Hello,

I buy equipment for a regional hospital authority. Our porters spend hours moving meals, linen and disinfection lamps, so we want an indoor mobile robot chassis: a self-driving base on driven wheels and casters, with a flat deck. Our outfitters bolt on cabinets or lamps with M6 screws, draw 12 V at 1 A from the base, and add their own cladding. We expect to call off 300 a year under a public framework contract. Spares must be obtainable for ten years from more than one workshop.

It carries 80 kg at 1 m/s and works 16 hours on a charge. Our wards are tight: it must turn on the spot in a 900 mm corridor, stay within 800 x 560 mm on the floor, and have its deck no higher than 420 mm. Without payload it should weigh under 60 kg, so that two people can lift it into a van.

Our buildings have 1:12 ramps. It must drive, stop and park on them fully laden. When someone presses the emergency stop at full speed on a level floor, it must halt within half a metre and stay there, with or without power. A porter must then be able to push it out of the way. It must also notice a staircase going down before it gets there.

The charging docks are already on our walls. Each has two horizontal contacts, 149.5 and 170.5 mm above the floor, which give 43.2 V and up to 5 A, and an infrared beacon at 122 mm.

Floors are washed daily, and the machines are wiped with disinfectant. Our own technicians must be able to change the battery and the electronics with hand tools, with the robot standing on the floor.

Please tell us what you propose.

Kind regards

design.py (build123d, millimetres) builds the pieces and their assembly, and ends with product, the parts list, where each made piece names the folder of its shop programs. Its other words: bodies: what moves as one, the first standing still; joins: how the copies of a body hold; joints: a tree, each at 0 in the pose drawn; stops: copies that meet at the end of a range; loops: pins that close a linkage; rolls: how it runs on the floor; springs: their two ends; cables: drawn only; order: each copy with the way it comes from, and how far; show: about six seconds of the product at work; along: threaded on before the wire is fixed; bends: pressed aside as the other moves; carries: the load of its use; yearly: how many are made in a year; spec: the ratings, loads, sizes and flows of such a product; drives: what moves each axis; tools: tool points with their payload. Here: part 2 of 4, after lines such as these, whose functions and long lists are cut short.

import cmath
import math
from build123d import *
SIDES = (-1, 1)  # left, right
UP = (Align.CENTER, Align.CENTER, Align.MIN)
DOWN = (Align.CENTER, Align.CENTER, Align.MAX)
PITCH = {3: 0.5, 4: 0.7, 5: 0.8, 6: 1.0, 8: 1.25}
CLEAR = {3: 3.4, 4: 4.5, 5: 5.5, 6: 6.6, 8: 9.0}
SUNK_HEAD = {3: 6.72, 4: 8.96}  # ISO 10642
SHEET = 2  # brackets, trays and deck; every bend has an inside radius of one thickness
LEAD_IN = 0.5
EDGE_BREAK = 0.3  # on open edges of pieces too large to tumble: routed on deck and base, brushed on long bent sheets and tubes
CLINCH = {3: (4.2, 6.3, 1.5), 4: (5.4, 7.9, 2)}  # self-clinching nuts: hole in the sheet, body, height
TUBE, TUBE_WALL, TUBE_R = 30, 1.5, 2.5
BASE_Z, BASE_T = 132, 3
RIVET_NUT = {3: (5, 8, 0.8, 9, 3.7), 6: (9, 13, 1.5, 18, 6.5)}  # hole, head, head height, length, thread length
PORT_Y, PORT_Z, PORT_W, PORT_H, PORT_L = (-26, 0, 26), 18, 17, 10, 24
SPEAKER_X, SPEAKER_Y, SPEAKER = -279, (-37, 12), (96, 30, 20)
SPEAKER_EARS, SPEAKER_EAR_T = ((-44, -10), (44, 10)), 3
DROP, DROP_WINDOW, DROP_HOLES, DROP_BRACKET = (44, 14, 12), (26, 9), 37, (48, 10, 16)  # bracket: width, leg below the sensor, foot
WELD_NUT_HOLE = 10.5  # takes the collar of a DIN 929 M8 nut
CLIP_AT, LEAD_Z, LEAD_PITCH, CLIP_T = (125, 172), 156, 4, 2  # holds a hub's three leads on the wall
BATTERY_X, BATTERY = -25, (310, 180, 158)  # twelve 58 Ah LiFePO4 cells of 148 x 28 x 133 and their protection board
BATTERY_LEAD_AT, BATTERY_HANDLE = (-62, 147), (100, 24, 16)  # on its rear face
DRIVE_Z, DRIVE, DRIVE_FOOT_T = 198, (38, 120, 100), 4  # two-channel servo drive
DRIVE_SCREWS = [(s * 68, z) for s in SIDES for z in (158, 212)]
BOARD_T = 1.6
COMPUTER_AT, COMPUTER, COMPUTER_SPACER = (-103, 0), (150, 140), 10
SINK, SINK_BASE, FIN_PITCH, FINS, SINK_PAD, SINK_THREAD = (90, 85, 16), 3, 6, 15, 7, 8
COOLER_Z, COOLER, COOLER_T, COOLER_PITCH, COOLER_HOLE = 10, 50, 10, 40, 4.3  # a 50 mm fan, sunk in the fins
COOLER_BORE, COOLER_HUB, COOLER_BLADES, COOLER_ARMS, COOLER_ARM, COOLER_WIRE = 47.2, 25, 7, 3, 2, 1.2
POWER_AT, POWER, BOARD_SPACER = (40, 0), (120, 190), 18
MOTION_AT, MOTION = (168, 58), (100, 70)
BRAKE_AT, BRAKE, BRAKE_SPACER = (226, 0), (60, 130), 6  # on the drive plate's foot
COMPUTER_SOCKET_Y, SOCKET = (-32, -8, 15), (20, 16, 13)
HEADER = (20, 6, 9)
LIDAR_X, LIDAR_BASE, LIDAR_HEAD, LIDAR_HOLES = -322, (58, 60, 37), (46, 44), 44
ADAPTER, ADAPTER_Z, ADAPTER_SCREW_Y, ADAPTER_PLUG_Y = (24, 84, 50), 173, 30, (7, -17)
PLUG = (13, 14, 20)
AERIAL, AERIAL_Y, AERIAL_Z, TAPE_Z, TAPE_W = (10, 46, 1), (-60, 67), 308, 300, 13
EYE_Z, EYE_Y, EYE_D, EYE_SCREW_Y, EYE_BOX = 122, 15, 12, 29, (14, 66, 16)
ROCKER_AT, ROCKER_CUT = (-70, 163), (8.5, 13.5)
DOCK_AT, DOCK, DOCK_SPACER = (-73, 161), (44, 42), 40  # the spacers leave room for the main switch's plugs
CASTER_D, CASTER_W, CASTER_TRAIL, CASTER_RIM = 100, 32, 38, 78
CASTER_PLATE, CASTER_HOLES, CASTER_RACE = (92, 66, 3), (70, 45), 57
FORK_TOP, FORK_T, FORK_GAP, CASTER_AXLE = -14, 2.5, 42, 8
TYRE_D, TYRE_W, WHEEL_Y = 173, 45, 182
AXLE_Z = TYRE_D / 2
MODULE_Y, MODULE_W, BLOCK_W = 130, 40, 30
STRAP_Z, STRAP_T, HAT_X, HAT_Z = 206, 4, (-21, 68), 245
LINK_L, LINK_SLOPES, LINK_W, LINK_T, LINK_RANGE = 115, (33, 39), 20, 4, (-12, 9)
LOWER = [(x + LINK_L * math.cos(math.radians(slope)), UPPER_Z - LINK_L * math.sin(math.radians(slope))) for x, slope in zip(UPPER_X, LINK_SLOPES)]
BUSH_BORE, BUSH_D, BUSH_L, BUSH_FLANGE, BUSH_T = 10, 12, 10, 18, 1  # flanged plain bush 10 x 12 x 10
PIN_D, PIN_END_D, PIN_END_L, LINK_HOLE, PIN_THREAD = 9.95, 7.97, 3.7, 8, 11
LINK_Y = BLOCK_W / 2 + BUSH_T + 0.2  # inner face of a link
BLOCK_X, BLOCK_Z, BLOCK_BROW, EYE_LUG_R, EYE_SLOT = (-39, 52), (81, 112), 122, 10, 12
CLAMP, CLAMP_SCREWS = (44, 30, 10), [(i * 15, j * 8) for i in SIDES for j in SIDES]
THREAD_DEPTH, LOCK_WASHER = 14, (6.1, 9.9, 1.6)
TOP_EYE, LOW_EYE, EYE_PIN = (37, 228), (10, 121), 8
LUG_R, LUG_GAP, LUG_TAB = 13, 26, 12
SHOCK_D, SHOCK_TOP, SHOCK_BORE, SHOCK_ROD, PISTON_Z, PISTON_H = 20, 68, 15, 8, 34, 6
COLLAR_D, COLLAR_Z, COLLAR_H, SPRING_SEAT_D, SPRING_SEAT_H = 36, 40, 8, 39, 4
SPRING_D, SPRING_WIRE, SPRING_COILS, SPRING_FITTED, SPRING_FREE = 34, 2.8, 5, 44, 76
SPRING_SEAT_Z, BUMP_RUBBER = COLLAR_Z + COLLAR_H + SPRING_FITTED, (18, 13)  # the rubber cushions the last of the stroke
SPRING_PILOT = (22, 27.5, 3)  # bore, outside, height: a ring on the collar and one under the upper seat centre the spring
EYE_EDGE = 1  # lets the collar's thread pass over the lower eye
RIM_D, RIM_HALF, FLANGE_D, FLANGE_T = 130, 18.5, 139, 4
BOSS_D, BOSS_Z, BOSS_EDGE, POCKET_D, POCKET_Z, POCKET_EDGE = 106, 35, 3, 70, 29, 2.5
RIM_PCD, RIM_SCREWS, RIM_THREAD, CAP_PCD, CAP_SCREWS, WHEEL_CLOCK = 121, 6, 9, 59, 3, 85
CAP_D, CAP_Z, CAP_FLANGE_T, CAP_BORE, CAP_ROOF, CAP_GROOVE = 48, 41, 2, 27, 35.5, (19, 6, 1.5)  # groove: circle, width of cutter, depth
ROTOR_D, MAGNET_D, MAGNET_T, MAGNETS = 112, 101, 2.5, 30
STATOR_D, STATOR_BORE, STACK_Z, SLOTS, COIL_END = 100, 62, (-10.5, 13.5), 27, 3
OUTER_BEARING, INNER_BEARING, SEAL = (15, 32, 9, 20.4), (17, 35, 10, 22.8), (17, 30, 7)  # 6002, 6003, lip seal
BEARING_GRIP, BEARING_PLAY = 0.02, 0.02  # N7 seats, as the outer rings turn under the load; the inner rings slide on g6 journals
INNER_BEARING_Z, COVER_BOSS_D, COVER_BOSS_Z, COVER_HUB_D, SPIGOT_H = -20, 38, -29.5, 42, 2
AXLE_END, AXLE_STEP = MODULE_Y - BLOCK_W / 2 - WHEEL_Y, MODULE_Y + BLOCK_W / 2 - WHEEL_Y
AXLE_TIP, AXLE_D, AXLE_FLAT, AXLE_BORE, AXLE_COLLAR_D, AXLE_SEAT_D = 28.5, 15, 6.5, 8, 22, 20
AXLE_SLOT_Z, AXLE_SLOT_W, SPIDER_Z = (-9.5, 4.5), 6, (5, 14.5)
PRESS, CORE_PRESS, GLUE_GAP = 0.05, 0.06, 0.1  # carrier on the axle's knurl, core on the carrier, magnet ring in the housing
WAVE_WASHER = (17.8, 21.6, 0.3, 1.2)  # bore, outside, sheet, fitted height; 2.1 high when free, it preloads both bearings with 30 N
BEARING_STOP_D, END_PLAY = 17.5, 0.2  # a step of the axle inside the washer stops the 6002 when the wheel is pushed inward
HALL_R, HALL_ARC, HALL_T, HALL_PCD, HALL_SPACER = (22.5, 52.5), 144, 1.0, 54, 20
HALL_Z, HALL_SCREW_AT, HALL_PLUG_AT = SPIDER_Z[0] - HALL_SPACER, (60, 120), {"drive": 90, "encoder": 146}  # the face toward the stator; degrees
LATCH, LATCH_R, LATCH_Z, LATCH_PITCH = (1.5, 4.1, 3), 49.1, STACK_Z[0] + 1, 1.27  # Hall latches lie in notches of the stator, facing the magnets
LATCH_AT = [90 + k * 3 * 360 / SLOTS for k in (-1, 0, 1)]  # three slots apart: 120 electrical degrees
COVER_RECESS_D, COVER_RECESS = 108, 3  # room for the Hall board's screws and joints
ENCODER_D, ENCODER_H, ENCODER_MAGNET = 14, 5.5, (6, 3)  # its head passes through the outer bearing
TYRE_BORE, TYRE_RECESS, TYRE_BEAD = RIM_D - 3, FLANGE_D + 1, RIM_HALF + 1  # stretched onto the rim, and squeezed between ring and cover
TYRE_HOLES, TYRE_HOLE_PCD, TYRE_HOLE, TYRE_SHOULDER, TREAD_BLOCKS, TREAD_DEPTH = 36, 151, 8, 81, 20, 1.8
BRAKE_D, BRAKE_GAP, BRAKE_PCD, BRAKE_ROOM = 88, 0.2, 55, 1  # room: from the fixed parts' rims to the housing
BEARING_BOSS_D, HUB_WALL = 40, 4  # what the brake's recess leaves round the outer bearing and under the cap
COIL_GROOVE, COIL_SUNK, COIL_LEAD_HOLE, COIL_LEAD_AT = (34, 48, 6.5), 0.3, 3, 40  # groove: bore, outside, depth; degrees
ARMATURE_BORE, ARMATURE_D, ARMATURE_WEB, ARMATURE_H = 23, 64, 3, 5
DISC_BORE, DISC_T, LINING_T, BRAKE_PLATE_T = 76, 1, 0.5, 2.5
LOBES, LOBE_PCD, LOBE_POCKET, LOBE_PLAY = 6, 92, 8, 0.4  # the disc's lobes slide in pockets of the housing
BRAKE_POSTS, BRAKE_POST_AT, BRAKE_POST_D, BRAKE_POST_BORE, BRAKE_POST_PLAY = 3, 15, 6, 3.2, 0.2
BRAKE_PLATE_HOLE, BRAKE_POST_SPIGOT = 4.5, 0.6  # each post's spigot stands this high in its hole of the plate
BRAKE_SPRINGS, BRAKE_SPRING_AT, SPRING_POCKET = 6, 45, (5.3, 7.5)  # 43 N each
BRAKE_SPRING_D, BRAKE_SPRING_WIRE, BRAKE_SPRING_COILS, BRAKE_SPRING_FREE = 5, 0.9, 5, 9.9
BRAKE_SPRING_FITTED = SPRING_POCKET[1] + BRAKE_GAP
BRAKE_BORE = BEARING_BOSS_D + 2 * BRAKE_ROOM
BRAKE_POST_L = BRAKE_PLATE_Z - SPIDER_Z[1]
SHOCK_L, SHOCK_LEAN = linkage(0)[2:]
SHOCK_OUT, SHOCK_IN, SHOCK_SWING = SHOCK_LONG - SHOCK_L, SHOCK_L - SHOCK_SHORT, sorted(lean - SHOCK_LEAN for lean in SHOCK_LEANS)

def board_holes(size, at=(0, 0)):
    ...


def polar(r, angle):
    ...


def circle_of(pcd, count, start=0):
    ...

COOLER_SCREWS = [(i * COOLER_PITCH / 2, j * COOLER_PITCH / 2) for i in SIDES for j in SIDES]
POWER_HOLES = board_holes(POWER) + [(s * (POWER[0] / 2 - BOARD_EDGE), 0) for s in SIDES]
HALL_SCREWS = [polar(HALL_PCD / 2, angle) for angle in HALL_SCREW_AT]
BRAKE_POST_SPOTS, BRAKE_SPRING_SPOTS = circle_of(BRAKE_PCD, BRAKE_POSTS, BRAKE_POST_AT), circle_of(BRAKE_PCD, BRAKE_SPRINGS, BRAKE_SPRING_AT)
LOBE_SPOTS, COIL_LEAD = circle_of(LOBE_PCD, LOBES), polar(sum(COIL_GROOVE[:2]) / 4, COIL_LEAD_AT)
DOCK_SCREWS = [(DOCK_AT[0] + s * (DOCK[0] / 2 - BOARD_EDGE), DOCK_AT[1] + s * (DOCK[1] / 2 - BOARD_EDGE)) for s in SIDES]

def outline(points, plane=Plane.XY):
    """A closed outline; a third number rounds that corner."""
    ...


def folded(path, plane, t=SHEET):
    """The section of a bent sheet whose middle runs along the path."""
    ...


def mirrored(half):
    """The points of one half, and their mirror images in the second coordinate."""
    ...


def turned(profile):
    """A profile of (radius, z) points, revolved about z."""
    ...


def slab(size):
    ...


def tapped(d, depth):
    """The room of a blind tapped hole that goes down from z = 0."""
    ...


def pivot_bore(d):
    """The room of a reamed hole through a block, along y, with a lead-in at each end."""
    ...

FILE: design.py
def make_axle_block():
    (x0, x1), (low, top), (ex, ez), r = BLOCK_X, BLOCK_Z, LOW_EYE, EYE_LUG_R
    shape = [(x0, low, 2), (x1, low, 2), (x1, top, 8), (ex + r, top, 7), (ex + r, ez + r, r - 1), (ex - r, ez + r, 20), (x0, BLOCK_BROW, 10)]
    with BuildPart() as block:
        extrude(outline(shape, Plane.XZ), BLOCK_W / 2, both=True)
        with BuildSketch(Plane.XZ):  # the motor's axle lies in this groove, its flat downward
            with Locations((0, AXLE_Z)):
                Circle(AXLE_D / 2)
                Rectangle(AXLE_D, AXLE_D, align=(Align.CENTER, Align.MAX))
        extrude(amount=BLOCK_W, both=True, mode=Mode.SUBTRACT)
        with Locations(*[(x, 0, z) for x, z in LOWER]):
            add(pivot_bore(BUSH_D), mode=Mode.SUBTRACT)
        with Locations((ex, 0, ez)):
            add(pivot_bore(EYE_PIN), mode=Mode.SUBTRACT)
        with BuildSketch(Plane.XY.offset(top)):
            with Locations((ex + r, 0)):
                SlotCenterToCenter(4 * r, EYE_SLOT)
        extrude(amount=3 * r, mode=Mode.SUBTRACT)
        with Locations(*[Location((x, y, low), (180, 0, 0)) for x, y in CLAMP_SCREWS]):
            add(tapped(6, THREAD_DEPTH), mode=Mode.SUBTRACT)
    return block.part


def make_axle_clamp():
    """Bears on the axle's flat only, 1 mm clear of the block; with 3 N m on each screw it holds 55 N m."""
    with BuildPart() as clamp:
        Box(*CLAMP, align=UP)
        with Locations(*CLAMP_SCREWS):
            Hole(CLEAR[6] / 2)
    return clamp.part


def make_link():
    with BuildPart() as link:
        with BuildSketch() as sketch:
            Rectangle(LINK_L + LINK_W, LINK_W)
            chamfer(sketch.vertices(), LINK_W / 4)
        extrude(amount=LINK_T / 2, both=True)
        with GridLocations(LINK_L, 0, 2, 1):
            Hole(LINK_HOLE / 2)
    return link.part


PIN_END = LINK_Y + PIN_END_L
PIN_PROFILE = [(PIN_END_D / 2 - 0.3, PIN_END), (PIN_END_D / 2, PIN_END - 0.3), (PIN_END_D / 2, LINK_Y), (PIN_D / 2 - 0.3, LINK_Y), (PIN_D / 2, LINK_Y - 0.3)]


def make_pivot_pin():
    """Turns in the bushes; a link is screwed against each shoulder."""
    with BuildPart() as pin:
        add(turned(mirrored([(0, PIN_END), *PIN_PROFILE])))
        with Locations(Location((0, 0, PIN_END)), Location((0, 0, -PIN_END), (180, 0, 0))):
            add(tapped(5, PIN_THREAD), mode=Mode.SUBTRACT)
    return pin.part


def make_bush():
    low = BUSH_T - BUSH_L
    return turned([(BUSH_BORE / 2, BUSH_T), (BUSH_FLANGE / 2, BUSH_T), (BUSH_FLANGE / 2, 0), (BUSH_D / 2, 0), (BUSH_D / 2, low + 0.8),
                   (BUSH_D / 2 - 0.4, low), (BUSH_BORE / 2, low)])


def make_shock_body():
    """The lower eye and the cylinder, whose ends stop the piston."""
    width = EYE_SLOT - 0.4
    with BuildPart() as body:
        Cylinder(8, width, rotation=(90, 0, 0))
        chamfer(body.edges().filter_by(GeomType.CIRCLE), EYE_EDGE)
        Box(10, width, 15, align=UP)
        add(turned([(0, 14), (SHOCK_D / 2 - 2, 14), (SHOCK_D / 2, 17), (SHOCK_D / 2, SHOCK_TOP - 1), (SHOCK_D / 2 - 1, SHOCK_TOP), (0, SHOCK_TOP)]))
        with Locations((0, 0, PISTON_Z - SHOCK_IN)):
            Cylinder(SHOCK_BORE / 2, SHOCK_IN + PISTON_H + SHOCK_OUT, align=UP, mode=Mode.SUBTRACT)
            Cylinder(SHOCK_ROD / 2 + 0.04, SHOCK_TOP, align=UP, mode=Mode.SUBTRACT)
        Cylinder(EYE_PIN / 2 + 0.04, 2 * width, rotation=(90, 0, 0), mode=Mode.SUBTRACT)
    return body.part


def make_shock_rod():
    """Piston, rod, spring seat and upper eye."""
    seat, piston = SPRING_SEAT_Z, SHOCK_BORE / 2 - 0.04
    with BuildPart() as rod:
        add(turned([(0, PISTON_Z), (piston, PISTON_Z), (piston, PISTON_Z + PISTON_H), (SHOCK_ROD / 2, PISTON_Z + PISTON_H), (SHOCK_ROD / 2, seat),
                    (SPRING_SEAT_D / 2, seat), (SPRING_SEAT_D / 2, seat + 2), (10, seat + SPRING_SEAT_H), (8, seat + 7), (8, SHOCK_L - 2), (0, SHOCK_L - 2)]))
        with Locations((0, 0, seat - SPRING_PILOT[2])):
            add(washer(*SPRING_PILOT))
        with Locations((0, 0, SHOCK_L)):
            Cylinder(9.5, 18, rotation=(90, 0, 0))
            Cylinder(6.5, LUG_GAP - 0.8, rotation=(90, 0, 0))
            Cylinder(EYE_PIN / 2 + 0.04, 2 * LUG_GAP, rotation=(90, 0, 0), mode=Mode.SUBTRACT)
    return rod.part


def make_bump_rubber():
    """Hangs on the rod, under z = 0."""
    d, h = BUMP_RUBBER
    return turned([(SHOCK_ROD / 2, 0), (d / 2, 0), (d / 2, -h / 2), (d / 2 - 2, -h), (SHOCK_ROD / 2, -h)])


def make_shock_collar():
    """Sets the preload on the cylinder's M20 x 1 thread."""
    with BuildPart() as collar:
        Cylinder(COLLAR_D / 2, COLLAR_H, align=UP)
        chamfer(collar.edges().filter_by(GeomType.CIRCLE), 0.6)
        with Locations((0, 0, COLLAR_H)):
            add(washer(*SPRING_PILOT))
        Hole(SHOCK_D / 2)
    return collar.part


def make_spring():
    with BuildPart() as spring:
        Cylinder(SPRING_D / 2, SPRING_FITTED, align=UP)
        Hole(SPRING_D / 2 - SPRING_WIRE)
    return spring.part


# Hub motor

C = LEAD_IN
HUB_SEAT_R, COVER_SEAT_R = (OUTER_BEARING[1] - BEARING_GRIP) / 2, (INNER_BEARING[1] - BEARING_GRIP) / 2
MAGNET_SEAT_R = (ROTOR_D + GLUE_GAP) / 2
HUB_RIM = [(RIM_D / 2 - C, -RIM_HALF), (RIM_D / 2, C - RIM_HALF), (RIM_D / 2, RIM_HALF - C)]
HUB_BOSS = [(BOSS_D / 2 - BOSS_EDGE, BOSS_Z), (BOSS_D / 2, BOSS_Z - BOSS_EDGE), (BOSS_D / 2, RIM_HALF), (RIM_D / 2 - C, RIM_HALF), (RIM_D / 2, RIM_HALF - C)]
HUB_LIP_R, HUB_LIP_Z = OUTER_BEARING[1] / 2 - 1.5, RIM_HALF + OUTER_BEARING[2]  # the outer bearing is pressed in from inside, against this lip
HUB_POCKET = [(POCKET_D / 2 + POCKET_EDGE, BOSS_Z), (POCKET_D / 2, BOSS_Z - POCKET_EDGE), (POCKET_D / 2, POCKET_Z), (HUB_LIP_R, POCKET_Z)]
HUB_INSIDE = [(MAGNET_SEAT_R + C, -RIM_HALF), (MAGNET_SEAT_R, C - RIM_HALF), (MAGNET_SEAT_R, STACK_Z[1]), (MAGNET_D / 2, STACK_Z[1]),
              (MAGNET_D / 2, 15), (47, RIM_HALF), (HUB_SEAT_R + C, RIM_HALF), (HUB_SEAT_R, RIM_HALF + C), (HUB_SEAT_R, HUB_LIP_Z), (HUB_LIP_R, HUB_LIP_Z)]
BRAKE_RECESS_D, BRAKE_RECESS = BRAKE_D + 2 * BRAKE_ROOM, POCKET_Z - HUB_WALL - RIM_HALF


def make_hub_housing():
    """The rim that carries the tyre outside, and the magnets and the brake's disc inside."""
    with BuildPart() as housing:
        add(turned(HUB_RIM[:2] + HUB_BOSS[::-1] + HUB_POCKET + HUB_INSIDE[::-1]))
        with Locations(*[Location((x, y, s * RIM_HALF), (90 - 90 * s, 0, 0)) for s in SIDES for x, y in circle_of(RIM_PCD, RIM_SCREWS)]):
            add(tapped(4, RIM_THREAD), mode=Mode.SUBTRACT)
        with BuildSketch(Plane.XY.offset(RIM_HALF + BRAKE_RECESS)):
            Circle(BRAKE_RECESS_D / 2)
            Circle(BEARING_BOSS_D / 2, mode=Mode.SUBTRACT)
            with Locations(*LOBE_SPOTS):
                Circle(LOBE_POCKET / 2)
        extrude(amount=-RIM_HALF, mode=Mode.SUBTRACT)
        with Locations(*circle_of(CAP_PCD, CAP_SCREWS, 60)):
            Hole(3 / 2)
    return housing.part


COVER_Z, COVER_HUB_Z, SPIGOT_Z = -RIM_HALF - FLANGE_T, INNER_BEARING_Z + INNER_BEARING[2], SPIGOT_H - RIM_HALF
SPIGOT_R, LIP_R, SEAL_FLOOR = MAGNET_SEAT_R - 0.02, 13.5, COVER_BOSS_Z + SEAL[2] + 0.3
COVER_INNER = [(COVER_HUB_D / 2 - C, COVER_HUB_Z), (COVER_HUB_D / 2, COVER_HUB_Z - C), (COVER_HUB_D / 2, SPIGOT_Z), (SPIGOT_R - C, SPIGOT_Z),
               (SPIGOT_R, SPIGOT_Z - C), (SPIGOT_R, -RIM_HALF), (FLANGE_D / 2 - C, -RIM_HALF), (FLANGE_D / 2, -RIM_HALF - C), (FLANGE_D / 2, COVER_Z + C)]
COVER_OUTER = [(COVER_BOSS_D / 2 - C, COVER_BOSS_Z), (COVER_BOSS_D / 2, COVER_BOSS_Z + C), (COVER_BOSS_D / 2, COVER_Z), (FLANGE_D / 2 - C, COVER_Z),
               (FLANGE_D / 2, COVER_Z + C)]
COVER_SEAT = [(COVER_SEAT_R + C, COVER_HUB_Z), (COVER_SEAT_R, COVER_HUB_Z - C), (COVER_SEAT_R, INNER_BEARING_Z), (LIP_R, INNER_BEARING_Z), (LIP_R, SEAL_FLOOR)]
COVER_SEAL = [(SEAL[1] / 2 + C, COVER_BOSS_Z), (SEAL[1] / 2, COVER_BOSS_Z + 2 * C), (SEAL[1] / 2, SEAL_FLOOR), (LIP_R, SEAL_FLOOR)]


def make_hub_cover():
    with BuildPart() as cover:
        add(turned(COVER_INNER + COVER_OUTER[-2::-1] + COVER_SEAL[:-1] + COVER_SEAT[::-1]))
        with BuildSketch(Plane.XY.offset(SPIGOT_Z)):
            Circle(COVER_RECESS_D / 2)
            Circle(COVER_HUB_D / 2, mode=Mode.SUBTRACT)
        extrude(amount=-COVER_RECESS, mode=Mode.SUBTRACT)
        with Locations(*[Location((x, y, COVER_Z), (180, 0, 0)) for x, y in circle_of(RIM_PCD, RIM_SCREWS)]):
            CounterSinkHole(CLEAR[4] / 2, SUNK_HEAD[4] / 2, counter_sink_angle=90)
    return cover.part


def make_rim_ring():
    """Holds the tyre on the rim."""
    with BuildPart() as ring:
        Cylinder(FLANGE_D / 2, FLANGE_T, align=UP)
        Hole(BOSS_D / 2 + 0.4)
        with Locations(*[(x, y, FLANGE_T) for x, y in circle_of(RIM_PCD, RIM_SCREWS)]):
            CounterSinkHole(CLEAR[4] / 2, SUNK_HEAD[4] / 2, counter_sink_angle=90)
    return ring.part


CAP_FLANGE_R, CAP_FLANGE_Z, CAP_EDGE = POCKET_D / 2 - 0.05, POCKET_Z + CAP_FLANGE_T, 3
CAP_RIM = [(CAP_FLANGE_R - C, POCKET_Z), (CAP_FLANGE_R, POCKET_Z + C), (CAP_FLANGE_R, CAP_FLANGE_Z)]
CAP_INSIDE = [(CAP_BORE / 2, POCKET_Z), (CAP_BORE / 2, CAP_ROOF)]
MAGNET_HOLE = ENCODER_MAGNET[0] + 0.1


def make_hub_cap():
    """Covers the encoder and carries its magnet."""
    circle, cutter, depth = CAP_GROOVE
    with BuildPart() as cap:
        add(turned([*CAP_RIM, (CAP_D / 2, CAP_FLANGE_Z), (CAP_D / 2, CAP_Z, CAP_EDGE), (0, CAP_Z), (0, CAP_ROOF), *CAP_INSIDE[::-1]]))
        with Locations((0, 0, CAP_ROOF)):
            Cylinder(MAGNET_HOLE / 2, ENCODER_MAGNET[1], align=UP, mode=Mode.SUBTRACT)
        with Locations((0, 0, CAP_Z - depth + cutter / 2)):
            Torus(circle / 2, cutter / 2, mode=Mode.SUBTRACT)
        with Locations(*circle_of(CAP_PCD, CAP_SCREWS, 60)):
            Hole(CLEAR[3] / 2)
    return cap.part


AXLE_JOURNAL_R, AXLE_TIP_R = (INNER_BEARING[0] - BEARING_PLAY) / 2, (OUTER_BEARING[0] - BEARING_PLAY) / 2
AXLE_SEAT_R, WASHER_Z, BEARING_STOP_Z = (AXLE_SEAT_D + PRESS) / 2, RIM_HALF - WAVE_WASHER[3], RIM_HALF - END_PLAY
AXLE_INNER = [(AXLE_D / 2 - C, AXLE_END), (AXLE_D / 2, AXLE_END + C), (AXLE_D / 2, AXLE_STEP), (AXLE_JOURNAL_R - 0.3, AXLE_STEP),
              (AXLE_JOURNAL_R, AXLE_STEP + 1), (AXLE_JOURNAL_R, COVER_HUB_Z), (AXLE_COLLAR_D / 2, COVER_HUB_Z), (AXLE_COLLAR_D / 2, SPIDER_Z[0])]
AXLE_OUTER = [(AXLE_TIP_R - C, AXLE_TIP), (AXLE_TIP_R, AXLE_TIP - C), (AXLE_TIP_R, BEARING_STOP_Z), (BEARING_STOP_D / 2, BEARING_STOP_Z),
              (BEARING_STOP_D / 2, WASHER_Z), (AXLE_SEAT_R - EDGE_BREAK, WASHER_Z), (AXLE_SEAT_R, WASHER_Z - 2 * C), (AXLE_SEAT_R, SPIDER_Z[0]),
              (AXLE_COLLAR_D / 2, SPIDER_Z[0])]


def make_axle():
    """Hollow for the leads, which leave it by a cross slot; a flat takes the motor's torque."""
    with BuildPart() as axle:
        add(turned([(AXLE_BORE / 2, AXLE_END), *AXLE_INNER, *AXLE_OUTER[-2::-1], (AXLE_BORE / 2, AXLE_TIP)]))
        with Locations((0, -AXLE_FLAT, AXLE_END)):
            Box(AXLE_D, AXLE_D, AXLE_STEP - AXLE_END, align=(Align.CENTER, Align.MAX, Align.MIN), mode=Mode.SUBTRACT)
        with BuildSketch(Plane.XZ):
            with Locations((0, sum(AXLE_SLOT_Z) / 2)):
                SlotOverall(AXLE_SLOT_Z[1] - AXLE_SLOT_Z[0], AXLE_SLOT_W, rotation=90)
        extrude(amount=AXLE_COLLAR_D, both=True, mode=Mode.SUBTRACT)
    return axle.part


SPIDER_R = (STATOR_BORE + CORE_PRESS) / 2
SPIDER_RIM = [(SPIDER_R - C, SPIDER_Z[0]), (SPIDER_R, SPIDER_Z[0] + 2 * C), (SPIDER_R, STACK_Z[1]), (SPIDER_R + 2, STACK_Z[1]), (SPIDER_R + 2, SPIDER_Z[1])]
SPIDER_BORE = [(AXLE_SEAT_D / 2 + C, SPIDER_Z[0]), (AXLE_SEAT_D / 2, SPIDER_Z[0] + C), (AXLE_SEAT_D / 2, SPIDER_Z[1])]
COIL_FLOOR, SPRING_FLOOR = SPIDER_Z[1] - COIL_GROOVE[2], SPIDER_Z[1] - SPRING_POCKET[1]


def make_stator_carrier():
    """Also the brake's magnet: the coil lies between its two poles, and the springs stand in the outer one."""
    with BuildPart() as carrier:
        add(turned(SPIDER_RIM + SPIDER_BORE[::-1]))
        with Locations((0, 0, COIL_FLOOR)):
            add(washer(*COIL_GROOVE), mode=Mode.SUBTRACT)
        with Locations(COIL_LEAD):
            Hole(COIL_LEAD_HOLE / 2)
        with Locations(*[(x, y, SPRING_FLOOR) for x, y in BRAKE_SPRING_SPOTS]):
            Cylinder(SPRING_POCKET[0] / 2, SPRING_POCKET[1], align=UP, mode=Mode.SUBTRACT)
        with Locations(*HALL_SCREWS, *BRAKE_POST_SPOTS):
            Hole(3 / 2)
    return carrier.part

def make_brake_coil():
    bore, outside, depth = COIL_GROOVE
    return washer(bore + 2 * GLUE_GAP, outside - 2 * GLUE_GAP, depth - COIL_SUNK)


ARMATURE_OUTSIDE = [(ARMATURE_D / 2 - C, 0), (ARMATURE_D / 2, C), (ARMATURE_D / 2, ARMATURE_WEB), (BRAKE_D / 2, ARMATURE_WEB), (BRAKE_D / 2, ARMATURE_H)]
ARMATURE_RECESS = [(BRAKE_BORE / 2, ARMATURE_H), (BRAKE_BORE / 2, ARMATURE_WEB), (ARMATURE_BORE / 2, ARMATURE_WEB)]


def make_brake_armature():
    """Slides on the posts. It is dished, to pass under the outer bearing and over the motor's coils."""
    with BuildPart() as armature:
        add(turned([*ARMATURE_OUTSIDE, *ARMATURE_RECESS, (ARMATURE_BORE / 2, 0)]))
        with Locations(*[(x, y, ARMATURE_H) for x, y in BRAKE_POST_SPOTS]):
            CounterSinkHole((BRAKE_POST_D + BRAKE_POST_PLAY) / 2, BRAKE_POST_D / 2 + C, counter_sink_angle=90)
    return armature.part


def make_brake_disc():
    """Stainless, so that it passes the magnets on its way in."""
    with BuildPart() as disc:
        with BuildSketch():
            Circle(BRAKE_D / 2)
            with Locations(*LOBE_SPOTS):
                Circle((LOBE_POCKET - LOBE_PLAY) / 2)
            Circle(DISC_BORE / 2, mode=Mode.SUBTRACT)
        extrude(amount=DISC_T)
    return disc.part


def make_brake_lining():
    return washer(DISC_BORE, BRAKE_D, LINING_T)


def make_brake_plate():
    with BuildPart() as plate:
        Cylinder(BRAKE_D / 2, BRAKE_PLATE_T, align=UP)
        Hole(BRAKE_BORE / 2)
        with Locations(*[(x, y, BRAKE_PLATE_T) for x, y in BRAKE_POST_SPOTS]):
            CounterSinkHole(BRAKE_PLATE_HOLE / 2, SUNK_HEAD[3] / 2, counter_sink_angle=90)
    return plate.part


BRAKE_SPIGOT_R, BRAKE_POST_TIP = (BRAKE_PLATE_HOLE - BRAKE_POST_PLAY) / 2, BRAKE_POST_L + BRAKE_POST_SPIGOT
BRAKE_POST_END = [(BRAKE_SPIGOT_R - EDGE_BREAK, BRAKE_POST_TIP), (BRAKE_SPIGOT_R, BRAKE_POST_TIP - EDGE_BREAK), (BRAKE_SPIGOT_R, BRAKE_POST_L),
                  (BRAKE_POST_D / 2, BRAKE_POST_L)]


def make_brake_post():
    """Guides the armature and carries the plate; its length to the shoulder sets the air gap."""
    return turned([*BRAKE_POST_END, (BRAKE_POST_D / 2, 0), (BRAKE_POST_BORE / 2, 0), (BRAKE_POST_BORE / 2, BRAKE_POST_TIP)])


def make_brake_spring():
    return washer(BRAKE_SPRING_D - 2 * BRAKE_SPRING_WIRE, BRAKE_SPRING_D, BRAKE_SPRING_FITTED)


YOKE_R, SHOE_R, TOOTH_W, COIL_W = STATOR_BORE / 2 + 4, STATOR_D / 2 - 2.5, 4.4, 7.8
FIRST_TOOTH, COIL_Z = LATCH_AT[1] + 180 / SLOTS, STACK_Z[0] - COIL_END


def make_stator_core():
    with BuildPart() as core:
        with BuildSketch(Plane.XY.offset(STACK_Z[0])):
            Circle(STATOR_D / 2)
            Circle(SHOE_R, mode=Mode.SUBTRACT)
            with PolarLocations(STATOR_D / 2, SLOTS, LATCH_AT[1]):
                Rectangle(8, 2, mode=Mode.SUBTRACT)
            with Locations(*[Rot(0, 0, angle) * Pos(LATCH_R - (LATCH[0] + GLUE_GAP) / 2, 0) for angle in LATCH_AT]):
                Rectangle(2 * LATCH[0], LATCH[1] + GLUE_GAP, align=(Align.MIN, Align.CENTER), mode=Mode.SUBTRACT)
            with PolarLocations((YOKE_R + SHOE_R) / 2, SLOTS, FIRST_TOOTH):
                Rectangle(SHOE_R - YOKE_R + 2, TOOTH_W)
            Circle(YOKE_R)
            Circle(STATOR_BORE / 2, mode=Mode.SUBTRACT)
        extrude(amount=STACK_Z[1] - STACK_Z[0])
    return core.part


def make_stator_winding():
    """A coil on each tooth, and the ring of wire that joins them."""
    stack = STACK_Z[1] - STACK_Z[0]
    with BuildPart() as coil:
        with BuildSketch(Plane.YZ.offset(YOKE_R + 0.5)):
            with Locations((0, sum(STACK_Z) / 2)):
                RectangleRounded(COIL_W, stack + 2 * COIL_END, 2.5)
                Rectangle(TOOTH_W, stack, mode=Mode.SUBTRACT)
        extrude(amount=SHOE_R - YOKE_R - 1.5)
    with BuildPart() as winding:
        with PolarLocations(0, SLOTS, FIRST_TOOTH):
            add(coil.part)
        add(turned([(YOKE_R - 2, COIL_Z + 0.5), (YOKE_R + 2, COIL_Z + 0.5), (YOKE_R + 2, STACK_Z[0] - 0.5), (YOKE_R - 2, STACK_Z[0] - 0.5)]))
    return winding.part


def make_magnet_ring():
    with BuildPart() as ring:
        with BuildSketch(Plane.XY.offset(STACK_Z[0])):
            Circle(ROTOR_D / 2)
            Circle(MAGNET_D / 2, mode=Mode.SUBTRACT)
            with PolarLocations(MAGNET_D / 2, MAGNETS):
                Rectangle(2 * MAGNET_T, 0.8, mode=Mode.SUBTRACT)
        extrude(amount=STACK_Z[1] - STACK_Z[0])
        chamfer(ring.edges().filter_by(GeomType.CIRCLE).group_by(SortBy.RADIUS)[-1], LEAD_IN)
    return ring.part


def make_hall_board():
    with BuildPart() as board:
        with BuildSketch():
            Circle(HALL_R[1])
            Circle(HALL_R[0], mode=Mode.SUBTRACT)
            reach = 2 * HALL_R[1]
            spread = reach * math.tan(math.radians(HALL_ARC / 2))
            Polygon((0, 0), (spread, reach), (-spread, reach), align=None, mode=Mode.INTERSECT)
            with Locations(*HALL_SCREWS):
                Circle(3.2 / 2, mode=Mode.SUBTRACT)
        extrude(amount=HALL_T)
    return board.part


def make_hall_latch():
    """Its legs stand on the board at z = 0; their ends in the board's holes are left out."""
    with BuildPart() as latch:
        with Locations((0, 0, LATCH_Z - HALL_Z)):
            Box(*LATCH, align=UP)
        with GridLocations(0, LATCH_PITCH, 1, 3):
            Box(0.4, 0.4, LATCH_Z - HALL_Z, align=UP)
    return latch.part


def make_wave_washer():
    bore, outside, t, high = WAVE_WASHER

    def wave(r):
        return Edge.make_spline([(*polar(r, a), (high - t) / 2 * (1 + math.cos(math.radians(3 * a)))) for a in range(0, 360, 10)], periodic=True)

    with BuildPart() as part:
        extrude(Face.make_surface_from_curves(wave(bore / 2), wave(outside / 2)), t, dir=(0, 0, 1))
    return part.part


def make_encoder():
    """On-axis sensor head on the axle's end."""
    return turned([(1.5, -4), (AXLE_BORE / 2 - 0.03, -4), (AXLE_BORE / 2 - 0.03, 0), (ENCODER_D / 2, 0), (ENCODER_D / 2, ENCODER_H - 1), (3, ENCODER_H - 1),
                   (3, ENCODER_H), (0, ENCODER_H), (0, 0), (1.5, 0)])


def make_encoder_magnet():
    with BuildPart() as magnet:
        Cylinder(ENCODER_MAGNET[0] / 2, ENCODER_MAGNET[1], align=UP)
    return magnet.part


def make_tyre():
    """Airless: a ring of holes in each side wall gives it its spring."""
    half, rise = TYRE_W / 2, TYRE_D / 2 - TYRE_SHOULDER
    crown = (half**2 + rise**2) / (2 * rise)

    def tread(z, turn):
        """The plane that touches the tread at z; its x runs round the tyre."""
        lean = math.asin(z / crown)
        touch = (TYRE_D / 2 - crown * (1 - math.cos(lean)), 0, z)
        return Plane(Rot(0, 0, turn) * Plane(touch, (0, 1, 0), (math.cos(lean), 0, math.sin(lean))).location)

    step = 360 / TREAD_BLOCKS
    with BuildPart() as grooves:
        for s in SIDES:
            with BuildSketch(tread(s * 3, 0)):
                SlotOverall(17, 2)
            with BuildSketch(tread(s * 6, step / 2)):
                SlotOverall(11, 2)
            with BuildSketch(tread(s * 11.5, 0)):
                wave = [(-12.5, 1.5), (-8, 1.5), (-5, -2), (5, -2), (8, 1.5), (12.5, 1.5)]
                Polygon(*[(u, s * (v - 0.9)) for u, v in wave], *[(u, s * (v + 0.9)) for u, v in wave[::-1]], align=None)
            with BuildSketch(tread(s * 17, 0)):
                with GridLocations(3, 0, 4, 1):
                    Rectangle(1, 6, rotation=s * 20)
        extrude(amount=TREAD_DEPTH, both=True)
    with BuildPart() as tyre:
        with BuildSketch(Plane.XZ) as section:
            with BuildLine():
                Polyline(*mirrored([(TYRE_SHOULDER, half), (TYRE_RECESS / 2, half), (TYRE_RECESS / 2, TYRE_BEAD), (TYRE_BORE / 2, TYRE_BEAD)]))
                ThreePointArc((TYRE_SHOULDER, -half), (TYRE_D / 2, 0), (TYRE_SHOULDER, half))
            make_face()
            fillet(section.vertices().group_by(Axis.X)[-1], 1)
        revolve(axis=Axis.Z)
        with PolarLocations(0, TREAD_BLOCKS):
            add(grooves.part, mode=Mode.SUBTRACT)
        with BuildSketch(Plane.XY.offset(half), Plane.YX.offset(half)):
            with PolarLocations(TYRE_HOLE_PCD / 2, TYRE_HOLES):
                Circle(TYRE_HOLE / 2)
        extrude(amount=-15, mode=Mode.SUBTRACT)
        with BuildSketch(Plane.XY.offset(half)):
            for r in (-3.3, 3.3):
                with PolarLocations(TYRE_HOLE_PCD / 2 + r, TYRE_HOLES, 180 / TYRE_HOLES):
                    RegularPolygon(1.6, 3, rotation=90 + math.copysign(90, r))
        extrude(amount=-4, mode=Mode.SUBTRACT)
    return tyre.part


def bearing_ring(size, inner):
    bore, outside, width, split = size
    r0, r1 = (bore / 2, split / 2) if inner else (split / 2 + 0.4, outside / 2)
    with BuildPart() as ring:
        Cylinder(r1, width, align=UP)
        Hole(r0)
        chamfer(ring.edges().filter_by(GeomType.CIRCLE).group_by(SortBy.RADIUS)[0 if inner else -1], 0.3)
        if not inner:  # its seals lie below its faces
            with Locations((0, 0, 0), (0, 0, width)):
                Cylinder(r1 - 2, 0.8, mode=Mode.SUBTRACT)
    return ring.part


def make_outer_bearing_inner_ring():
    return bearing_ring(OUTER_BEARING, True)


def make_outer_bearing_outer_ring():
    return bearing_ring(OUTER_BEARING, False)


def make_inner_bearing_inner_ring():
    return bearing_ring(INNER_BEARING, True)


def make_inner_bearing_outer_ring():
    return bearing_ring(INNER_BEARING, False)


def make_shaft_seal():
    r, h, w = SEAL[0] / 2, (SEAL[1] - SEAL[0]) / 2, SEAL[2]
    case = [(0.93, 0), (1, 0.1), (1, 0.9), (0.93, 1), (0.76, 1), (0.72, 0.95), (0.72, 0.28)]
    lip = [(0.3, 0.28), (0.25, 0.42), (0.3, 0.56), (0.36, 0.8), (0.3, 0.95), (0.23, 0.95), (0, 0.72), (0.205, 0.28), (0.22, 0)]
    return turned([(r + a * h, b * w) for a, b in case] + [(r + a * w, b * w) for a, b in lip])


# Casters: the plate's top lies at z = 0, and the wheel trails toward -x

CASTER_HUB_Z = CASTER_D / 2 - BASE_Z


def make_caster_plate():
    t, pin = CASTER_PLATE[2], FORK_TOP - FORK_T - 0.2
    with BuildPart() as plate:
        with BuildSketch():
            RectangleRounded(*CASTER_PLATE[:2], 9)
            with GridLocations(*CASTER_HOLES, 2, 2):
                Circle(CLEAR[8] / 2, mode=Mode.SUBTRACT)
        extrude(amount=-t)
        add(turned([(0, -t), (22, -t), (CASTER_RACE / 2 - 2, -t - 5), (6, -t - 5), (6, pin), (10, pin), (7, pin - 3), (0, pin - 3)]))  # race and king pin
    return plate.part


def make_caster_fork():
    """Pressed steel: it wraps round the swivel and narrows to two flat legs."""
    heel, race = -CASTER_TRAIL - 11, CASTER_RACE / 2

    def plan(inset):
        with BuildSketch(Plane.XY.offset(FORK_TOP - inset)) as sketch:
            leg, r = FORK_GAP / 2 + FORK_T - inset, race - inset
            with BuildLine():
                Polyline((0, r), (-10, r), (-26, leg), (heel - inset, leg), (heel - inset, -leg), (-26, -leg), (-10, -r), (0, -r))
                ThreePointArc((0, -r), (r, 0), (0, r))
            make_face()
            fillet(sketch.vertices().filter_by_position(Axis.X, -27, -9), 20)
        return sketch.sketch

    side = [(heel, 0), (heel, CASTER_HUB_Z - 11, 6), (-CASTER_TRAIL + 10, CASTER_HUB_Z - 11, 14), (race + 1, FORK_TOP - 23, 45), (race + 1, 0)]
    with BuildPart() as fork:
        extrude(plan(0), -CASTER_D)
        fillet(fork.faces().sort_by(Axis.Z)[-1].edges().filter_by(lambda e: e.center().X > heel + 1), 3)
        extrude(plan(FORK_T), -CASTER_D, mode=Mode.SUBTRACT)
        extrude(outline(side, Plane.XZ), CASTER_RACE, both=True, mode=Mode.INTERSECT)
        add(turned([(0, FORK_TOP), (race - 3.5, FORK_TOP), (race - 3.5, FORK_TOP + 2), (race - 1, FORK_TOP + 4), (race - 2, FORK_TOP + 5.8),
                    (0, FORK_TOP + 5.8)]))
        Hole(6.1, 40)
        with Locations(Location((-CASTER_TRAIL, 0, CASTER_HUB_Z), (90, 0, 0))):
            Hole(CASTER_AXLE / 2)
    return fork.part


FORK_OUT, CASTER_BOLT_L, TREAD_KEY = FORK_GAP / 2 + FORK_T, 57, (3, 6)  # the tread is cast round a rib of the wheel


def make_caster_axle():
    with BuildPart() as axle:
        add(hexagon(13, 5.3))
        Cylinder(CASTER_AXLE / 2, CASTER_BOLT_L, align=DOWN)
    return axle.part


def make_caster_nut():
    with BuildPart() as nut:
        add(hexagon(13, 6))
        add(turned([(0, 6), (6.2, 6), (6.2, 8, 1.2), (0, 8)]))
        Hole(CASTER_AXLE / 2)
    return nut.part


CASTER_WEB, SLEEVE_D, SLEEVE_L, GUARD_PETALS = 11, 12, 22.4, 6


def make_caster_wheel():
    rim, half, (high, wide) = CASTER_RIM / 2, CASTER_W / 2 - 1, TREAD_KEY
    return turned(mirrored([(SLEEVE_D / 2 + 0.05, CASTER_WEB), (rim - 6, CASTER_WEB), (rim - 5, half), (rim, half), (rim, wide), (rim + high, wide)]))


def make_caster_guard():
    """Keeps threads out of the wheel; two guards and the sleeve between them space the fork's legs."""
    edge, half, hub, bore = CASTER_RIM / 2 - 6, CASTER_W / 2 - 1, FORK_GAP / 2, CASTER_AXLE / 2 + 0.05
    with BuildPart() as guard:
        add(turned([(bore, SLEEVE_L / 2), (12, SLEEVE_L / 2), (12, CASTER_WEB + 2), (edge, CASTER_WEB + 2), (edge, half), (12, half + 2.5),
                    (11, hub), (bore, hub)]))
        with BuildSketch(Plane.XY.offset(half - 0.3)):
            with PolarLocations(edge - 4, GUARD_PETALS):
                Ellipse(13, 10)
        extrude(amount=hub, mode=Mode.SUBTRACT)
    return guard.part


def make_caster_tread():
    rim, half, r, (high, wide) = CASTER_RIM / 2, CASTER_W / 2, CASTER_D / 2, TREAD_KEY
    with BuildPart() as tread:
        with BuildSketch(Plane.XZ):
            with BuildLine():
                Polyline(*mirrored([(r - 6, half), (rim, half - 1), (rim, wide), (rim + high, wide)]))
                ThreePointArc((r - 6, -half), (r, 0), (r - 6, half))
            make_face()
        revolve(axis=Axis.Z)
    return tread.part


# Boards

def bare_board(size, holes):
    with BuildPart() as board:
        with BuildSketch():
            RectangleRounded(*size, 3)
            with Locations(*holes):
                Circle(3.2 / 2, mode=Mode.SUBTRACT)
        extrude(amount=BOARD_T)
    return board.part


DOCK_HOLES = [(DOCK_AT[0] - y, z - DOCK_AT[1]) for y, z in DOCK_SCREWS]


def make_power_board():
    return bare_board(POWER, POWER_HOLES)


def make_motion_board():
    return bare_board(MOTION, board_holes(MOTION))


def make_brake_board():
    return bare_board(BRAKE, board_holes(BRAKE))


def make_dock_board():
    return bare_board(DOCK, DOCK_HOLES)


# Bought electrical units

def make_computer_board():
    return bare_board(COMPUTER, board_holes(COMPUTER))


def make_computer_heat_sink():
    with BuildPart() as sink:
        Box(*SINK[:2], SINK_BASE, align=UP)
        with GridLocations(0, FIN_PITCH, 1, FINS):
            Box(SINK[0], 1, SINK[2], align=UP)
        with Locations((0, 0, COOLER_Z)):
            Box(COOLER + 1, COOLER + 1, SINK[2], align=UP, mode=Mode.SUBTRACT)
            with Locations(*COOLER_SCREWS):
                Box(SINK_PAD, SINK_PAD, COOLER_Z, align=DOWN)
                Cylinder(3 / 2, SINK_THREAD, align=DOWN, mode=Mode.SUBTRACT)
    return sink.part


def make_fan_frame():
    """The air leaves at z = 0."""
    reach = (COOLER_BORE + 1 - COOLER_HUB) / 2 + 1
    with BuildPart() as frame:
        with BuildSketch():
            RectangleRounded(COOLER, COOLER, (COOLER - COOLER_PITCH) * 0.42)
            Circle(COOLER_BORE / 2, mode=Mode.SUBTRACT)
            with Locations(*COOLER_SCREWS):
                Circle(COOLER_HOLE / 2, mode=Mode.SUBTRACT)
        extrude(amount=COOLER_T)
        with BuildSketch():
            Circle(COOLER_HUB / 2)
            with PolarLocations(COOLER_HUB / 2 - 1 + reach / 2, COOLER_ARMS, -90):
                Rectangle(reach, 2 * COOLER_WIRE + 1.4)
        extrude(amount=COOLER_ARM)
        with Locations((0, -COOLER_HUB / 2 + 1 - COOLER / 2, COOLER_WIRE / 2)):  # the leads' channel
            Box(2 * COOLER_WIRE + 0.1, COOLER, COOLER_WIRE + 0.1, mode=Mode.SUBTRACT)
    return frame.part


def make_fan_rotor():
    low, high = COOLER_ARM + 0.4, COOLER_T - 0.5
    tall, middle, tip = high - low - 0.8, (low + high) / 2, COOLER_BORE / 2 - 0.7
    with BuildPart() as blade:
        for r, lean in ((COOLER_HUB / 2 - 0.6, 48), (tip + 2, 28)):
            c, s = polar(1, lean)
            half = tall / s / 2 * 0.94
            with BuildSketch(Plane((r, 0, middle), (0, c, s), (1, 0, 0))):
                with BuildLine():
                    ThreePointArc((-half, 0), (0, half * 0.14 + 0.5 + COOLER / 150), (half, 0))
                    ThreePointArc((half, 0), (0, half * 0.14), (-half, 0))
                make_face()
        loft()
        with Locations((0, 0, middle)):
            Cylinder(tip, high - low, mode=Mode.INTERSECT)
    with BuildPart() as rotor:
        with Locations((0, 0, middle)):
            Cylinder(COOLER_HUB / 2, high - low)
        fillet(rotor.edges().group_by(Axis.Z)[-1], 1)
        with PolarLocations(0, COOLER_BLADES):
            add(blade.part)
    return rotor.part


def make_computer_socket():
    with BuildPart() as socket:
        Box(*SOCKET, align=UP)
        with Locations((-SOCKET[0] / 2, 0, SOCKET[2] / 2)):
            Box(12, SOCKET[1] - 3, SOCKET[2] - 4, mode=Mode.SUBTRACT)
    return socket.part


def make_computer_header():
    with BuildPart() as header:
        Box(*HEADER, align=UP)
        with Locations((0, 0, 2)):
            with GridLocations(2.5, HEADER[1], 7, 2):
                Box(0.9, 1.6, HEADER[2], align=UP, mode=Mode.SUBTRACT)
    return header.part


def make_battery():
    """Its leads and a webbing handle are on its rear face."""
    back, (lead_y, z), (span, reach, wide) = BATTERY[0] / 2, BATTERY_LEAD_AT, BATTERY_HANDLE
    with BuildPart() as battery:
        Box(*BATTERY, align=UP)
        fillet(battery.edges(), 4)
        with Locations((back, lead_y, z)):
            Box(24, 20, 12)
        extrude(folded([(back - 5, -span / 2), (back + reach, -span / 2), (back + reach, span / 2), (back - 5, span / 2)], Plane.XY.offset(z - 2)),
                wide / 2, both=True)
    return battery.part


def make_servo_drive():
    """Its foot lies on x = 0; a terminal strip stands at each end."""
    deep, wide, tall = DRIVE
    with BuildPart() as drive:
        Box(DRIVE_FOOT_T, wide + 30, tall, align=(Align.MIN, Align.CENTER, Align.CENTER))
        Box(deep, wide, tall, align=(Align.MIN, Align.CENTER, Align.CENTER))
        with Locations((deep - 9, 0, -10)):
            Box(12, wide + 8, tall - 24)
        with Locations((deep, 0, 0)):
            with GridLocations(0, 9, 1, 11):
                Box(6, 4, tall, mode=Mode.SUBTRACT)
        with Locations(*[Location((0, y, z - DRIVE_Z), (0, 90, 0)) for y, z in DRIVE_SCREWS]):
            Hole(CLEAR[4] / 2)
    return drive.part


def make_lidar_base():
    with BuildPart() as base:
        Box(*LIDAR_BASE, align=UP)
        fillet(base.edges().filter_by(Axis.Z), 3)
        chamfer(base.faces().sort_by(Axis.Z)[-1].edges(), 1)
        with Locations((0, 0, LIDAR_BASE[2])):
            with GridLocations(LIDAR_BASE[0] - 10, LIDAR_BASE[1] - 10, 2, 2):
                Cylinder(2.2, 1, align=UP)
        with GridLocations(LIDAR_HOLES, LIDAR_HOLES, 2, 2):
            Cylinder(3 / 2, 8, align=UP, mode=Mode.SUBTRACT)
    return base.part


def make_lidar_head():
    d, h = LIDAR_HEAD
    with BuildPart() as head:
        Cylinder(d / 2, h, align=UP)
        fillet(head.edges().sort_by(Axis.Z)[-1], 1.5)
        with Locations((d / 2 - 2, 0, 0)):
            Box(7, 14, h + 1, align=UP)  # the spine that carries the mirror's motor
    return head.part


def make_drop_sensor():
    with BuildPart() as sensor:
        Box(DROP[0] - 14, *DROP[1:], align=UP)
        Box(DROP[0], DROP[1] - 5, 6, align=UP)
        with GridLocations(14, 0, 2, 1):
            Cylinder(3.5, 1.5, align=DOWN)
        with GridLocations(DROP_HOLES, 0, 2, 1):
            Hole(3 / 2)
    return sensor.part


def make_adapter():
    with BuildPart() as adapter:
        Box(*ADAPTER, align=(Align.MIN, Align.CENTER, Align.CENTER))
        fillet(adapter.edges().filter_by(Axis.X), 3)
        with Locations(*[Location((0, s * ADAPTER_SCREW_Y, 0), (0, 90, 0)) for s in SIDES]):
            Cylinder(3 / 2, 7, align=UP, mode=Mode.SUBTRACT)
        with Locations(*[(ADAPTER[0] / 2, y, ADAPTER[2] / 2) for y in ADAPTER_PLUG_Y]):
            Box(PLUG[0] - 4, PLUG[1] - 2, 10, align=DOWN, mode=Mode.SUBTRACT)
    return adapter.part


def make_plug():
    with BuildPart() as plug:
        Box(*PLUG, align=UP)
        fillet(plug.edges().filter_by(Axis.Z), 3)
        chamfer(plug.faces().sort_by(Axis.Z)[-1].edges(), 2)
        Box(PLUG[0] - 3.96, PLUG[1] - 1.96, 9, align=DOWN)
    return plug.part


XT60 = (32, 16, 9)


def make_battery_plug():
    """An XT60 pair, mated."""
    with BuildPart() as plug:
        Box(XT60[0], XT60[2], XT60[1])
        chamfer(plug.edges().filter_by(Axis.X).group_by(Axis.Z)[-1], 2.5)
    return plug.part


def make_deck_socket():
    """Snaps into the recess wall; its face lies on x = 0."""
    with BuildPart() as socket:
        Box(1.5, PORT_W + 3, PORT_H + 3, align=(Align.MIN, Align.CENTER, Align.CENTER))
        Box(PORT_L, PORT_W - 0.3, PORT_H - 0.3, align=(Align.MAX, Align.CENTER, Align.CENTER))
        side = PORT_W / 2 - 0.2
        extrude(outline(mirrored([(-SHEET - 0.3, side + 0.7), (-8, side)])), 2, both=True)
        Box(16, PORT_W - 4, PORT_H - 4, mode=Mode.SUBTRACT)
    return socket.part


def make_speaker():
    length, width, height = SPEAKER
    with BuildPart() as speaker:
        Box(*SPEAKER, align=UP)
        fillet(speaker.edges().filter_by(Axis.Z), 3)
        chamfer(speaker.faces().sort_by(Axis.Z)[-1].edges(), 0.8)
        with Locations((0, 0, height)):
            with GridLocations(length / 2.6, 0, 2, 1):
                Cylinder(width / 2 - 4, 1.5, align=DOWN, mode=Mode.SUBTRACT)
        with Locations(*[(x + math.copysign(3, x), y + math.copysign(3, y), SPEAKER_EAR_T) for x, y in SPEAKER_EARS]):
            Box(15, 15, height, align=UP, mode=Mode.SUBTRACT)
        with Locations(*SPEAKER_EARS):
            Hole(CLEAR[3] / 2)
    return speaker.part


def make_aerial():
    return slab(AERIAL)


def make_dock_receiver():
    """Two infrared eyes that find the dock's beacon; the face lies on x = 0."""
    with BuildPart() as receiver:
        Box(*EYE_BOX, align=(Align.MAX, Align.CENTER, Align.CENTER))
        with Locations(*[Location((0, s * EYE_Y, 0), (0, 90, 0)) for s in SIDES]):
            Cylinder(EYE_D / 2, SHEET + 1, align=UP)
            Cylinder(EYE_D / 2 - 2, SHEET + 1, align=UP, mode=Mode.SUBTRACT)
        with Locations(*[Location((0, s * EYE_SCREW_Y, 0), (0, -90, 0)) for s in SIDES]):
            Cylinder(3 / 2, 7, align=UP, mode=Mode.SUBTRACT)
    return receiver.part


STOP_HEAD, STOP_RISE, STOP_TRAVEL, STOP_DEEP = 30, 20, 4, 28


def make_stop_body():
    with BuildPart() as body:
        Cylinder(10, 3, align=UP)
        Cylinder(8, STOP_DEEP, align=DOWN)
        with Locations((0, 0, -STOP_TRAVEL - 1)):
            Cylinder(6.6, 10, align=UP, mode=Mode.SUBTRACT)
        with Locations((0, 0, -STOP_DEEP)):
            with GridLocations(7, 7, 2, 2):
                Box(2.8, 0.5, 6, align=DOWN)
    return body.part


def make_stop_head():
    skirt = 3 + STOP_TRAVEL
    return turned([(0, 0), (6.5, 0), (6.5, skirt), (STOP_HEAD / 2 - 2, skirt), (STOP_HEAD / 2 - 2, 13), (STOP_HEAD / 2, 14),
                   (STOP_HEAD / 2, STOP_RISE, 3), (0, STOP_RISE)])


def make_panel_nut():
    with BuildPart() as nut:
        with BuildSketch():
            RegularPolygon(9.5, 6, major_radius=False)
            Circle(8, mode=Mode.SUBTRACT)
        extrude(amount=-3)
    return nut.part


BUTTON_DEEP, ROCKER_DEEP, ROCKER_TAG, ROCKER_PITCH = 26, 10.5, 5, 5


def make_start_button():
    return turned([(0, 2.3), (6, 2.3), (6, 1), (6.3, 1), (6.3, 2), (8.2, 2), (9, 1.2), (9, 0), (8, 0), (8, -15), (7, -15), (7, -BUTTON_DEEP),
                   (0, -BUTTON_DEEP)])


def make_main_switch():
    wide, long = ROCKER_CUT
    with BuildPart() as switch:
        Box(wide + 2, long + 1.5, 1.5, align=UP)
        Box(wide - 0.3, long - 0.3, ROCKER_DEEP, align=DOWN)
        with Locations((0, 0, -ROCKER_DEEP)):
            with GridLocations(0, ROCKER_PITCH, 1, 2):
                Box(2.8, 0.5, ROCKER_TAG, align=DOWN)
        end = long / 2 - 0.2
        extrude(outline([(end, -SHEET), (end + 0.7, -SHEET - 0.3), (end, -7), (-end, -7), (-end - 0.7, -SHEET - 0.3), (-end, -SHEET)], Plane.YZ), 2, both=True)
        extrude(outline([(-5.4, 1.5), (5.4, 1.5), (5.4, 4), (0, 2), (-5.4, 2)], Plane.YZ), wide / 2 - 1, both=True)
    return switch.part


TIE_Z, TIE_W, TIE_T, BUNDLE_R = 190, 4.8, 1.2, 8  # the bundle lies inboard of the post


def make_post_tie():
    def loop(more):
        with BuildSketch() as sketch:
            RectangleRounded(TUBE + 2 * more, TUBE + 2 * more, TUBE_R + more)
            with Locations((0, TUBE / 2 + BUNDLE_R / 2)):
                RectangleRounded(TUBE + 2 * more, 3 * BUNDLE_R + 2 * more, BUNDLE_R + more)
        return sketch.sketch

    with BuildPart() as tie:
        extrude(loop(TIE_T), TIE_W / 2, both=True)
        extrude(loop(0), TIE_W, both=True, mode=Mode.SUBTRACT)
        with Locations((-TUBE / 2 - 2.5, -TUBE / 2 + 4, 0)):
            Box(5, 6, 7)
    return tie.part


LOOP_R, TAIL_L = 4.2, 105


def make_bundle_tie():
    """Round three leads, with its tail left on."""
    with BuildPart() as tie:
        Cylinder(LOOP_R + TIE_T, TIE_W)
        with Locations((LOOP_R, 0, 0)):
            Box(5, 6, 7, align=(Align.MIN, Align.CENTER, Align.CENTER))
            Box(TAIL_L, TIE_T, TIE_W, align=(Align.MIN, Align.CENTER, Align.CENTER))
        Hole(LOOP_R)
    return tie.part


def make_tape():
    """Holds an aerial on the front of its post."""
    with BuildPart() as tape:
        extrude(outline(mirrored([(8, TUBE / 2 + 0.3), (-AERIAL[2] - 0.3, TUBE / 2 + 0.3, 1.3)])), TAPE_W / 2, both=True)
        extrude(outline(mirrored([(9, TUBE / 2), (-AERIAL[2], TUBE / 2, 1)])), TAPE_W, both=True, mode=Mode.SUBTRACT)
    return tape.part


def make_lead_clip():
    """Its screw lies on the z axis, and its loop below it, toward -y."""
    drop, width = CLIP_AT[1] - LEAD_Z, 10
    with BuildPart() as clip:
        with BuildSketch(Plane.YZ):
            with Locations((-drop, 0)):
                Rectangle(drop + width / 2, CLIP_T, align=(Align.MIN, Align.MIN))
            with Locations((-drop, CLIP_T + LEAD_PITCH / 2)):
                SlotOverall(3 * LEAD_PITCH + 2 * CLIP_T, LEAD_PITCH + 2 * CLIP_T)
                SlotOverall(3 * LEAD_PITCH, LEAD_PITCH, mode=Mode.SUBTRACT)
        extrude(amount=width / 2, both=True)
        Hole(CLEAR[4] / 2)
    return clip.part


def grommet(hole, t):
    r, bore = hole / 2, hole / 2 - 2
    return turned([(bore, 2, 0.4), (r + 2, 2, 0.8), (r + 2, 0), (r, 0), (r, -t), (r + 0.7, -t), (r - 0.5, -t - 3), (bore, -t - 3, 0.4)])


# Standard parts

def screw(d, length, head, key, depth):
    """A shank below z = 0, the head's profile above it, and a hexagon socket."""
    with BuildPart() as part:
        add(turned([(0, -length), (d / 2 - 0.4, -length), (d / 2, 0.4 - length), *head, (0, head[-1][1])]))
        if key:
            with BuildSketch(Plane.XY.offset(head[-1][1])):
                RegularPolygon(key / 2, 6, major_radius=False)
            extrude(amount=-depth, mode=Mode.SUBTRACT)
    return part.part


def cap_screw(d, length):
    r, key = {3: (2.75, 2.5), 4: (3.5, 3), 5: (4.25, 4), 6: (5, 5)}[d]
    return screw(d, length, [(d / 2, 0), (r, 0), (r, 0.9 * d), (r - 0.1 * d, d)], key, 0.55 * d)


def button_screw(d, length):
    r, key = {3: (2.85, 2), 4: (3.8, 2.5)}[d]
    return screw(d, length, [(d / 2, 0), (r, 0), (r, 0.08 * d), (0.8 * r, 0.35 * d), (0.48 * r, 0.55 * d)], key, 0.35 * d)


def sunk_screw(d, length):
    r = SUNK_HEAD[d] / 2
    return screw(d, length, [(d / 2, d / 2 - r), (r, 0)], 2.5, 1.5)


def hexagon(flats, height, bore=0):
    with BuildPart() as part:
        with BuildSketch():
            RegularPolygon(flats / 2, 6, major_radius=False)
        extrude(amount=height)
        add(turned([(0, 0), (flats / 2, 0), (flats * 0.6, 0.06 * flats), (flats * 0.6, height - 0.06 * flats), (flats / 2, height), (0, height)]),
            mode=Mode.INTERSECT)
        if bore:
            Hole(bore / 2)
    return part.part


def make_caster_bolt():
    with BuildPart() as bolt:
        add(hexagon(13, 5.3))
        add(turned([(0, 0), (4, 0), (4, -15.4), (3.4, -16), (0, -16)]))
    return bolt.part


def make_weld_nut():
    with BuildPart() as nut:
        add(hexagon(14, 6.5))
        Cylinder(WELD_NUT_HOLE / 2 - 0.1, 0.9, align=DOWN)
        Hole(8 / 2)
    return nut.part


def make_eye_nut():
    with BuildPart() as nut:
        add(hexagon(10, 5.2))
        add(turned([(0, 5.2), (4.7, 5.2), (4, 7), (0, 7)]))
        Hole(6 / 2)
    return nut.part


def make_eye_screw():
    """ISO 7379: the shoulder's end lies on z = 0."""
    top = LUG_GAP + STRAP_T
    return screw(6, 11, [(3, -2.6), (2.3, -2.6), (2.3, 0), (EYE_PIN / 2, 0), (EYE_PIN / 2, top), (6.5, top), (6.5, top + 5), (6, top + 5.5)], 4, 3.3)


def dowel(d, length):
    r, lead = d / 2, d / 10
    return turned([(0, 0), (r - lead, 0), (r, lead), (r, length - lead), (r - lead, length), (0, length)])


def washer(bore, outside, t):
    return turned([(bore / 2, 0), (outside / 2, 0), (outside / 2, t), (bore / 2, t)])


def rivet_nut(d):
    hole, head, high, length, thread = RIVET_NUT[d]
    low, neck = high - length, 0.6 * d
    return turned([(neck, high), (head / 2, high), (head / 2, 0), (hole / 2, 0), (hole / 2, low + 0.4), (hole / 2 - 0.4, low), (d / 2, low),
                   (d / 2, low + thread), (neck, low + thread)])


def clinch_nut(d):
    hole, body, high = CLINCH[d]
    return turned([(d / 2, -0.9), (hole / 2, -0.9), (hole / 2, 0), (body / 2, 0), (body / 2, high), (d / 2, high)])

def standoff(rise):
    """Self-clinching, M3; z = 0 is the back of the sheet."""
    return washer(3, CLINCH[3][0], SHEET + rise)  # its hexagon head, sunk flush in the sheet, is left out


HEX_AF, HEX_STUD, HEX_UNDERCUT, HEX_THREAD = 5.5, 6, 1.5 * PITCH[3], 8


def hexagon_spacer(length, stud=False):
    """M3; a stud stands under z = 0 in place of the lower thread."""
    with BuildPart() as spacer:
        Cylinder(0.59 * HEX_AF, length, align=UP)
        chamfer(spacer.edges().filter_by(GeomType.CIRCLE), 0.08 * HEX_AF)
        with BuildSketch():
            RegularPolygon(HEX_AF / 2, 6, major_radius=False, rotation=30)
        extrude(amount=length, mode=Mode.INTERSECT)
        with Locations((0, 0, length)):
            Cylinder(3 / 2, HEX_STUD if stud else HEX_THREAD, align=DOWN, mode=Mode.SUBTRACT)
        if stud:
            Cylinder(3 / 2 - 0.65 * PITCH[3], HEX_UNDERCUT, align=DOWN)
            with Locations((0, 0, -HEX_UNDERCUT)):
                Cylinder(3 / 2, HEX_STUD - HEX_UNDERCUT, align=DOWN)
            chamfer(spacer.edges().group_by(Axis.Z)[0], 0.6 * PITCH[3])
        else:
            Cylinder(3 / 2, HEX_THREAD, align=UP, mode=Mode.SUBTRACT)
    return spacer.part
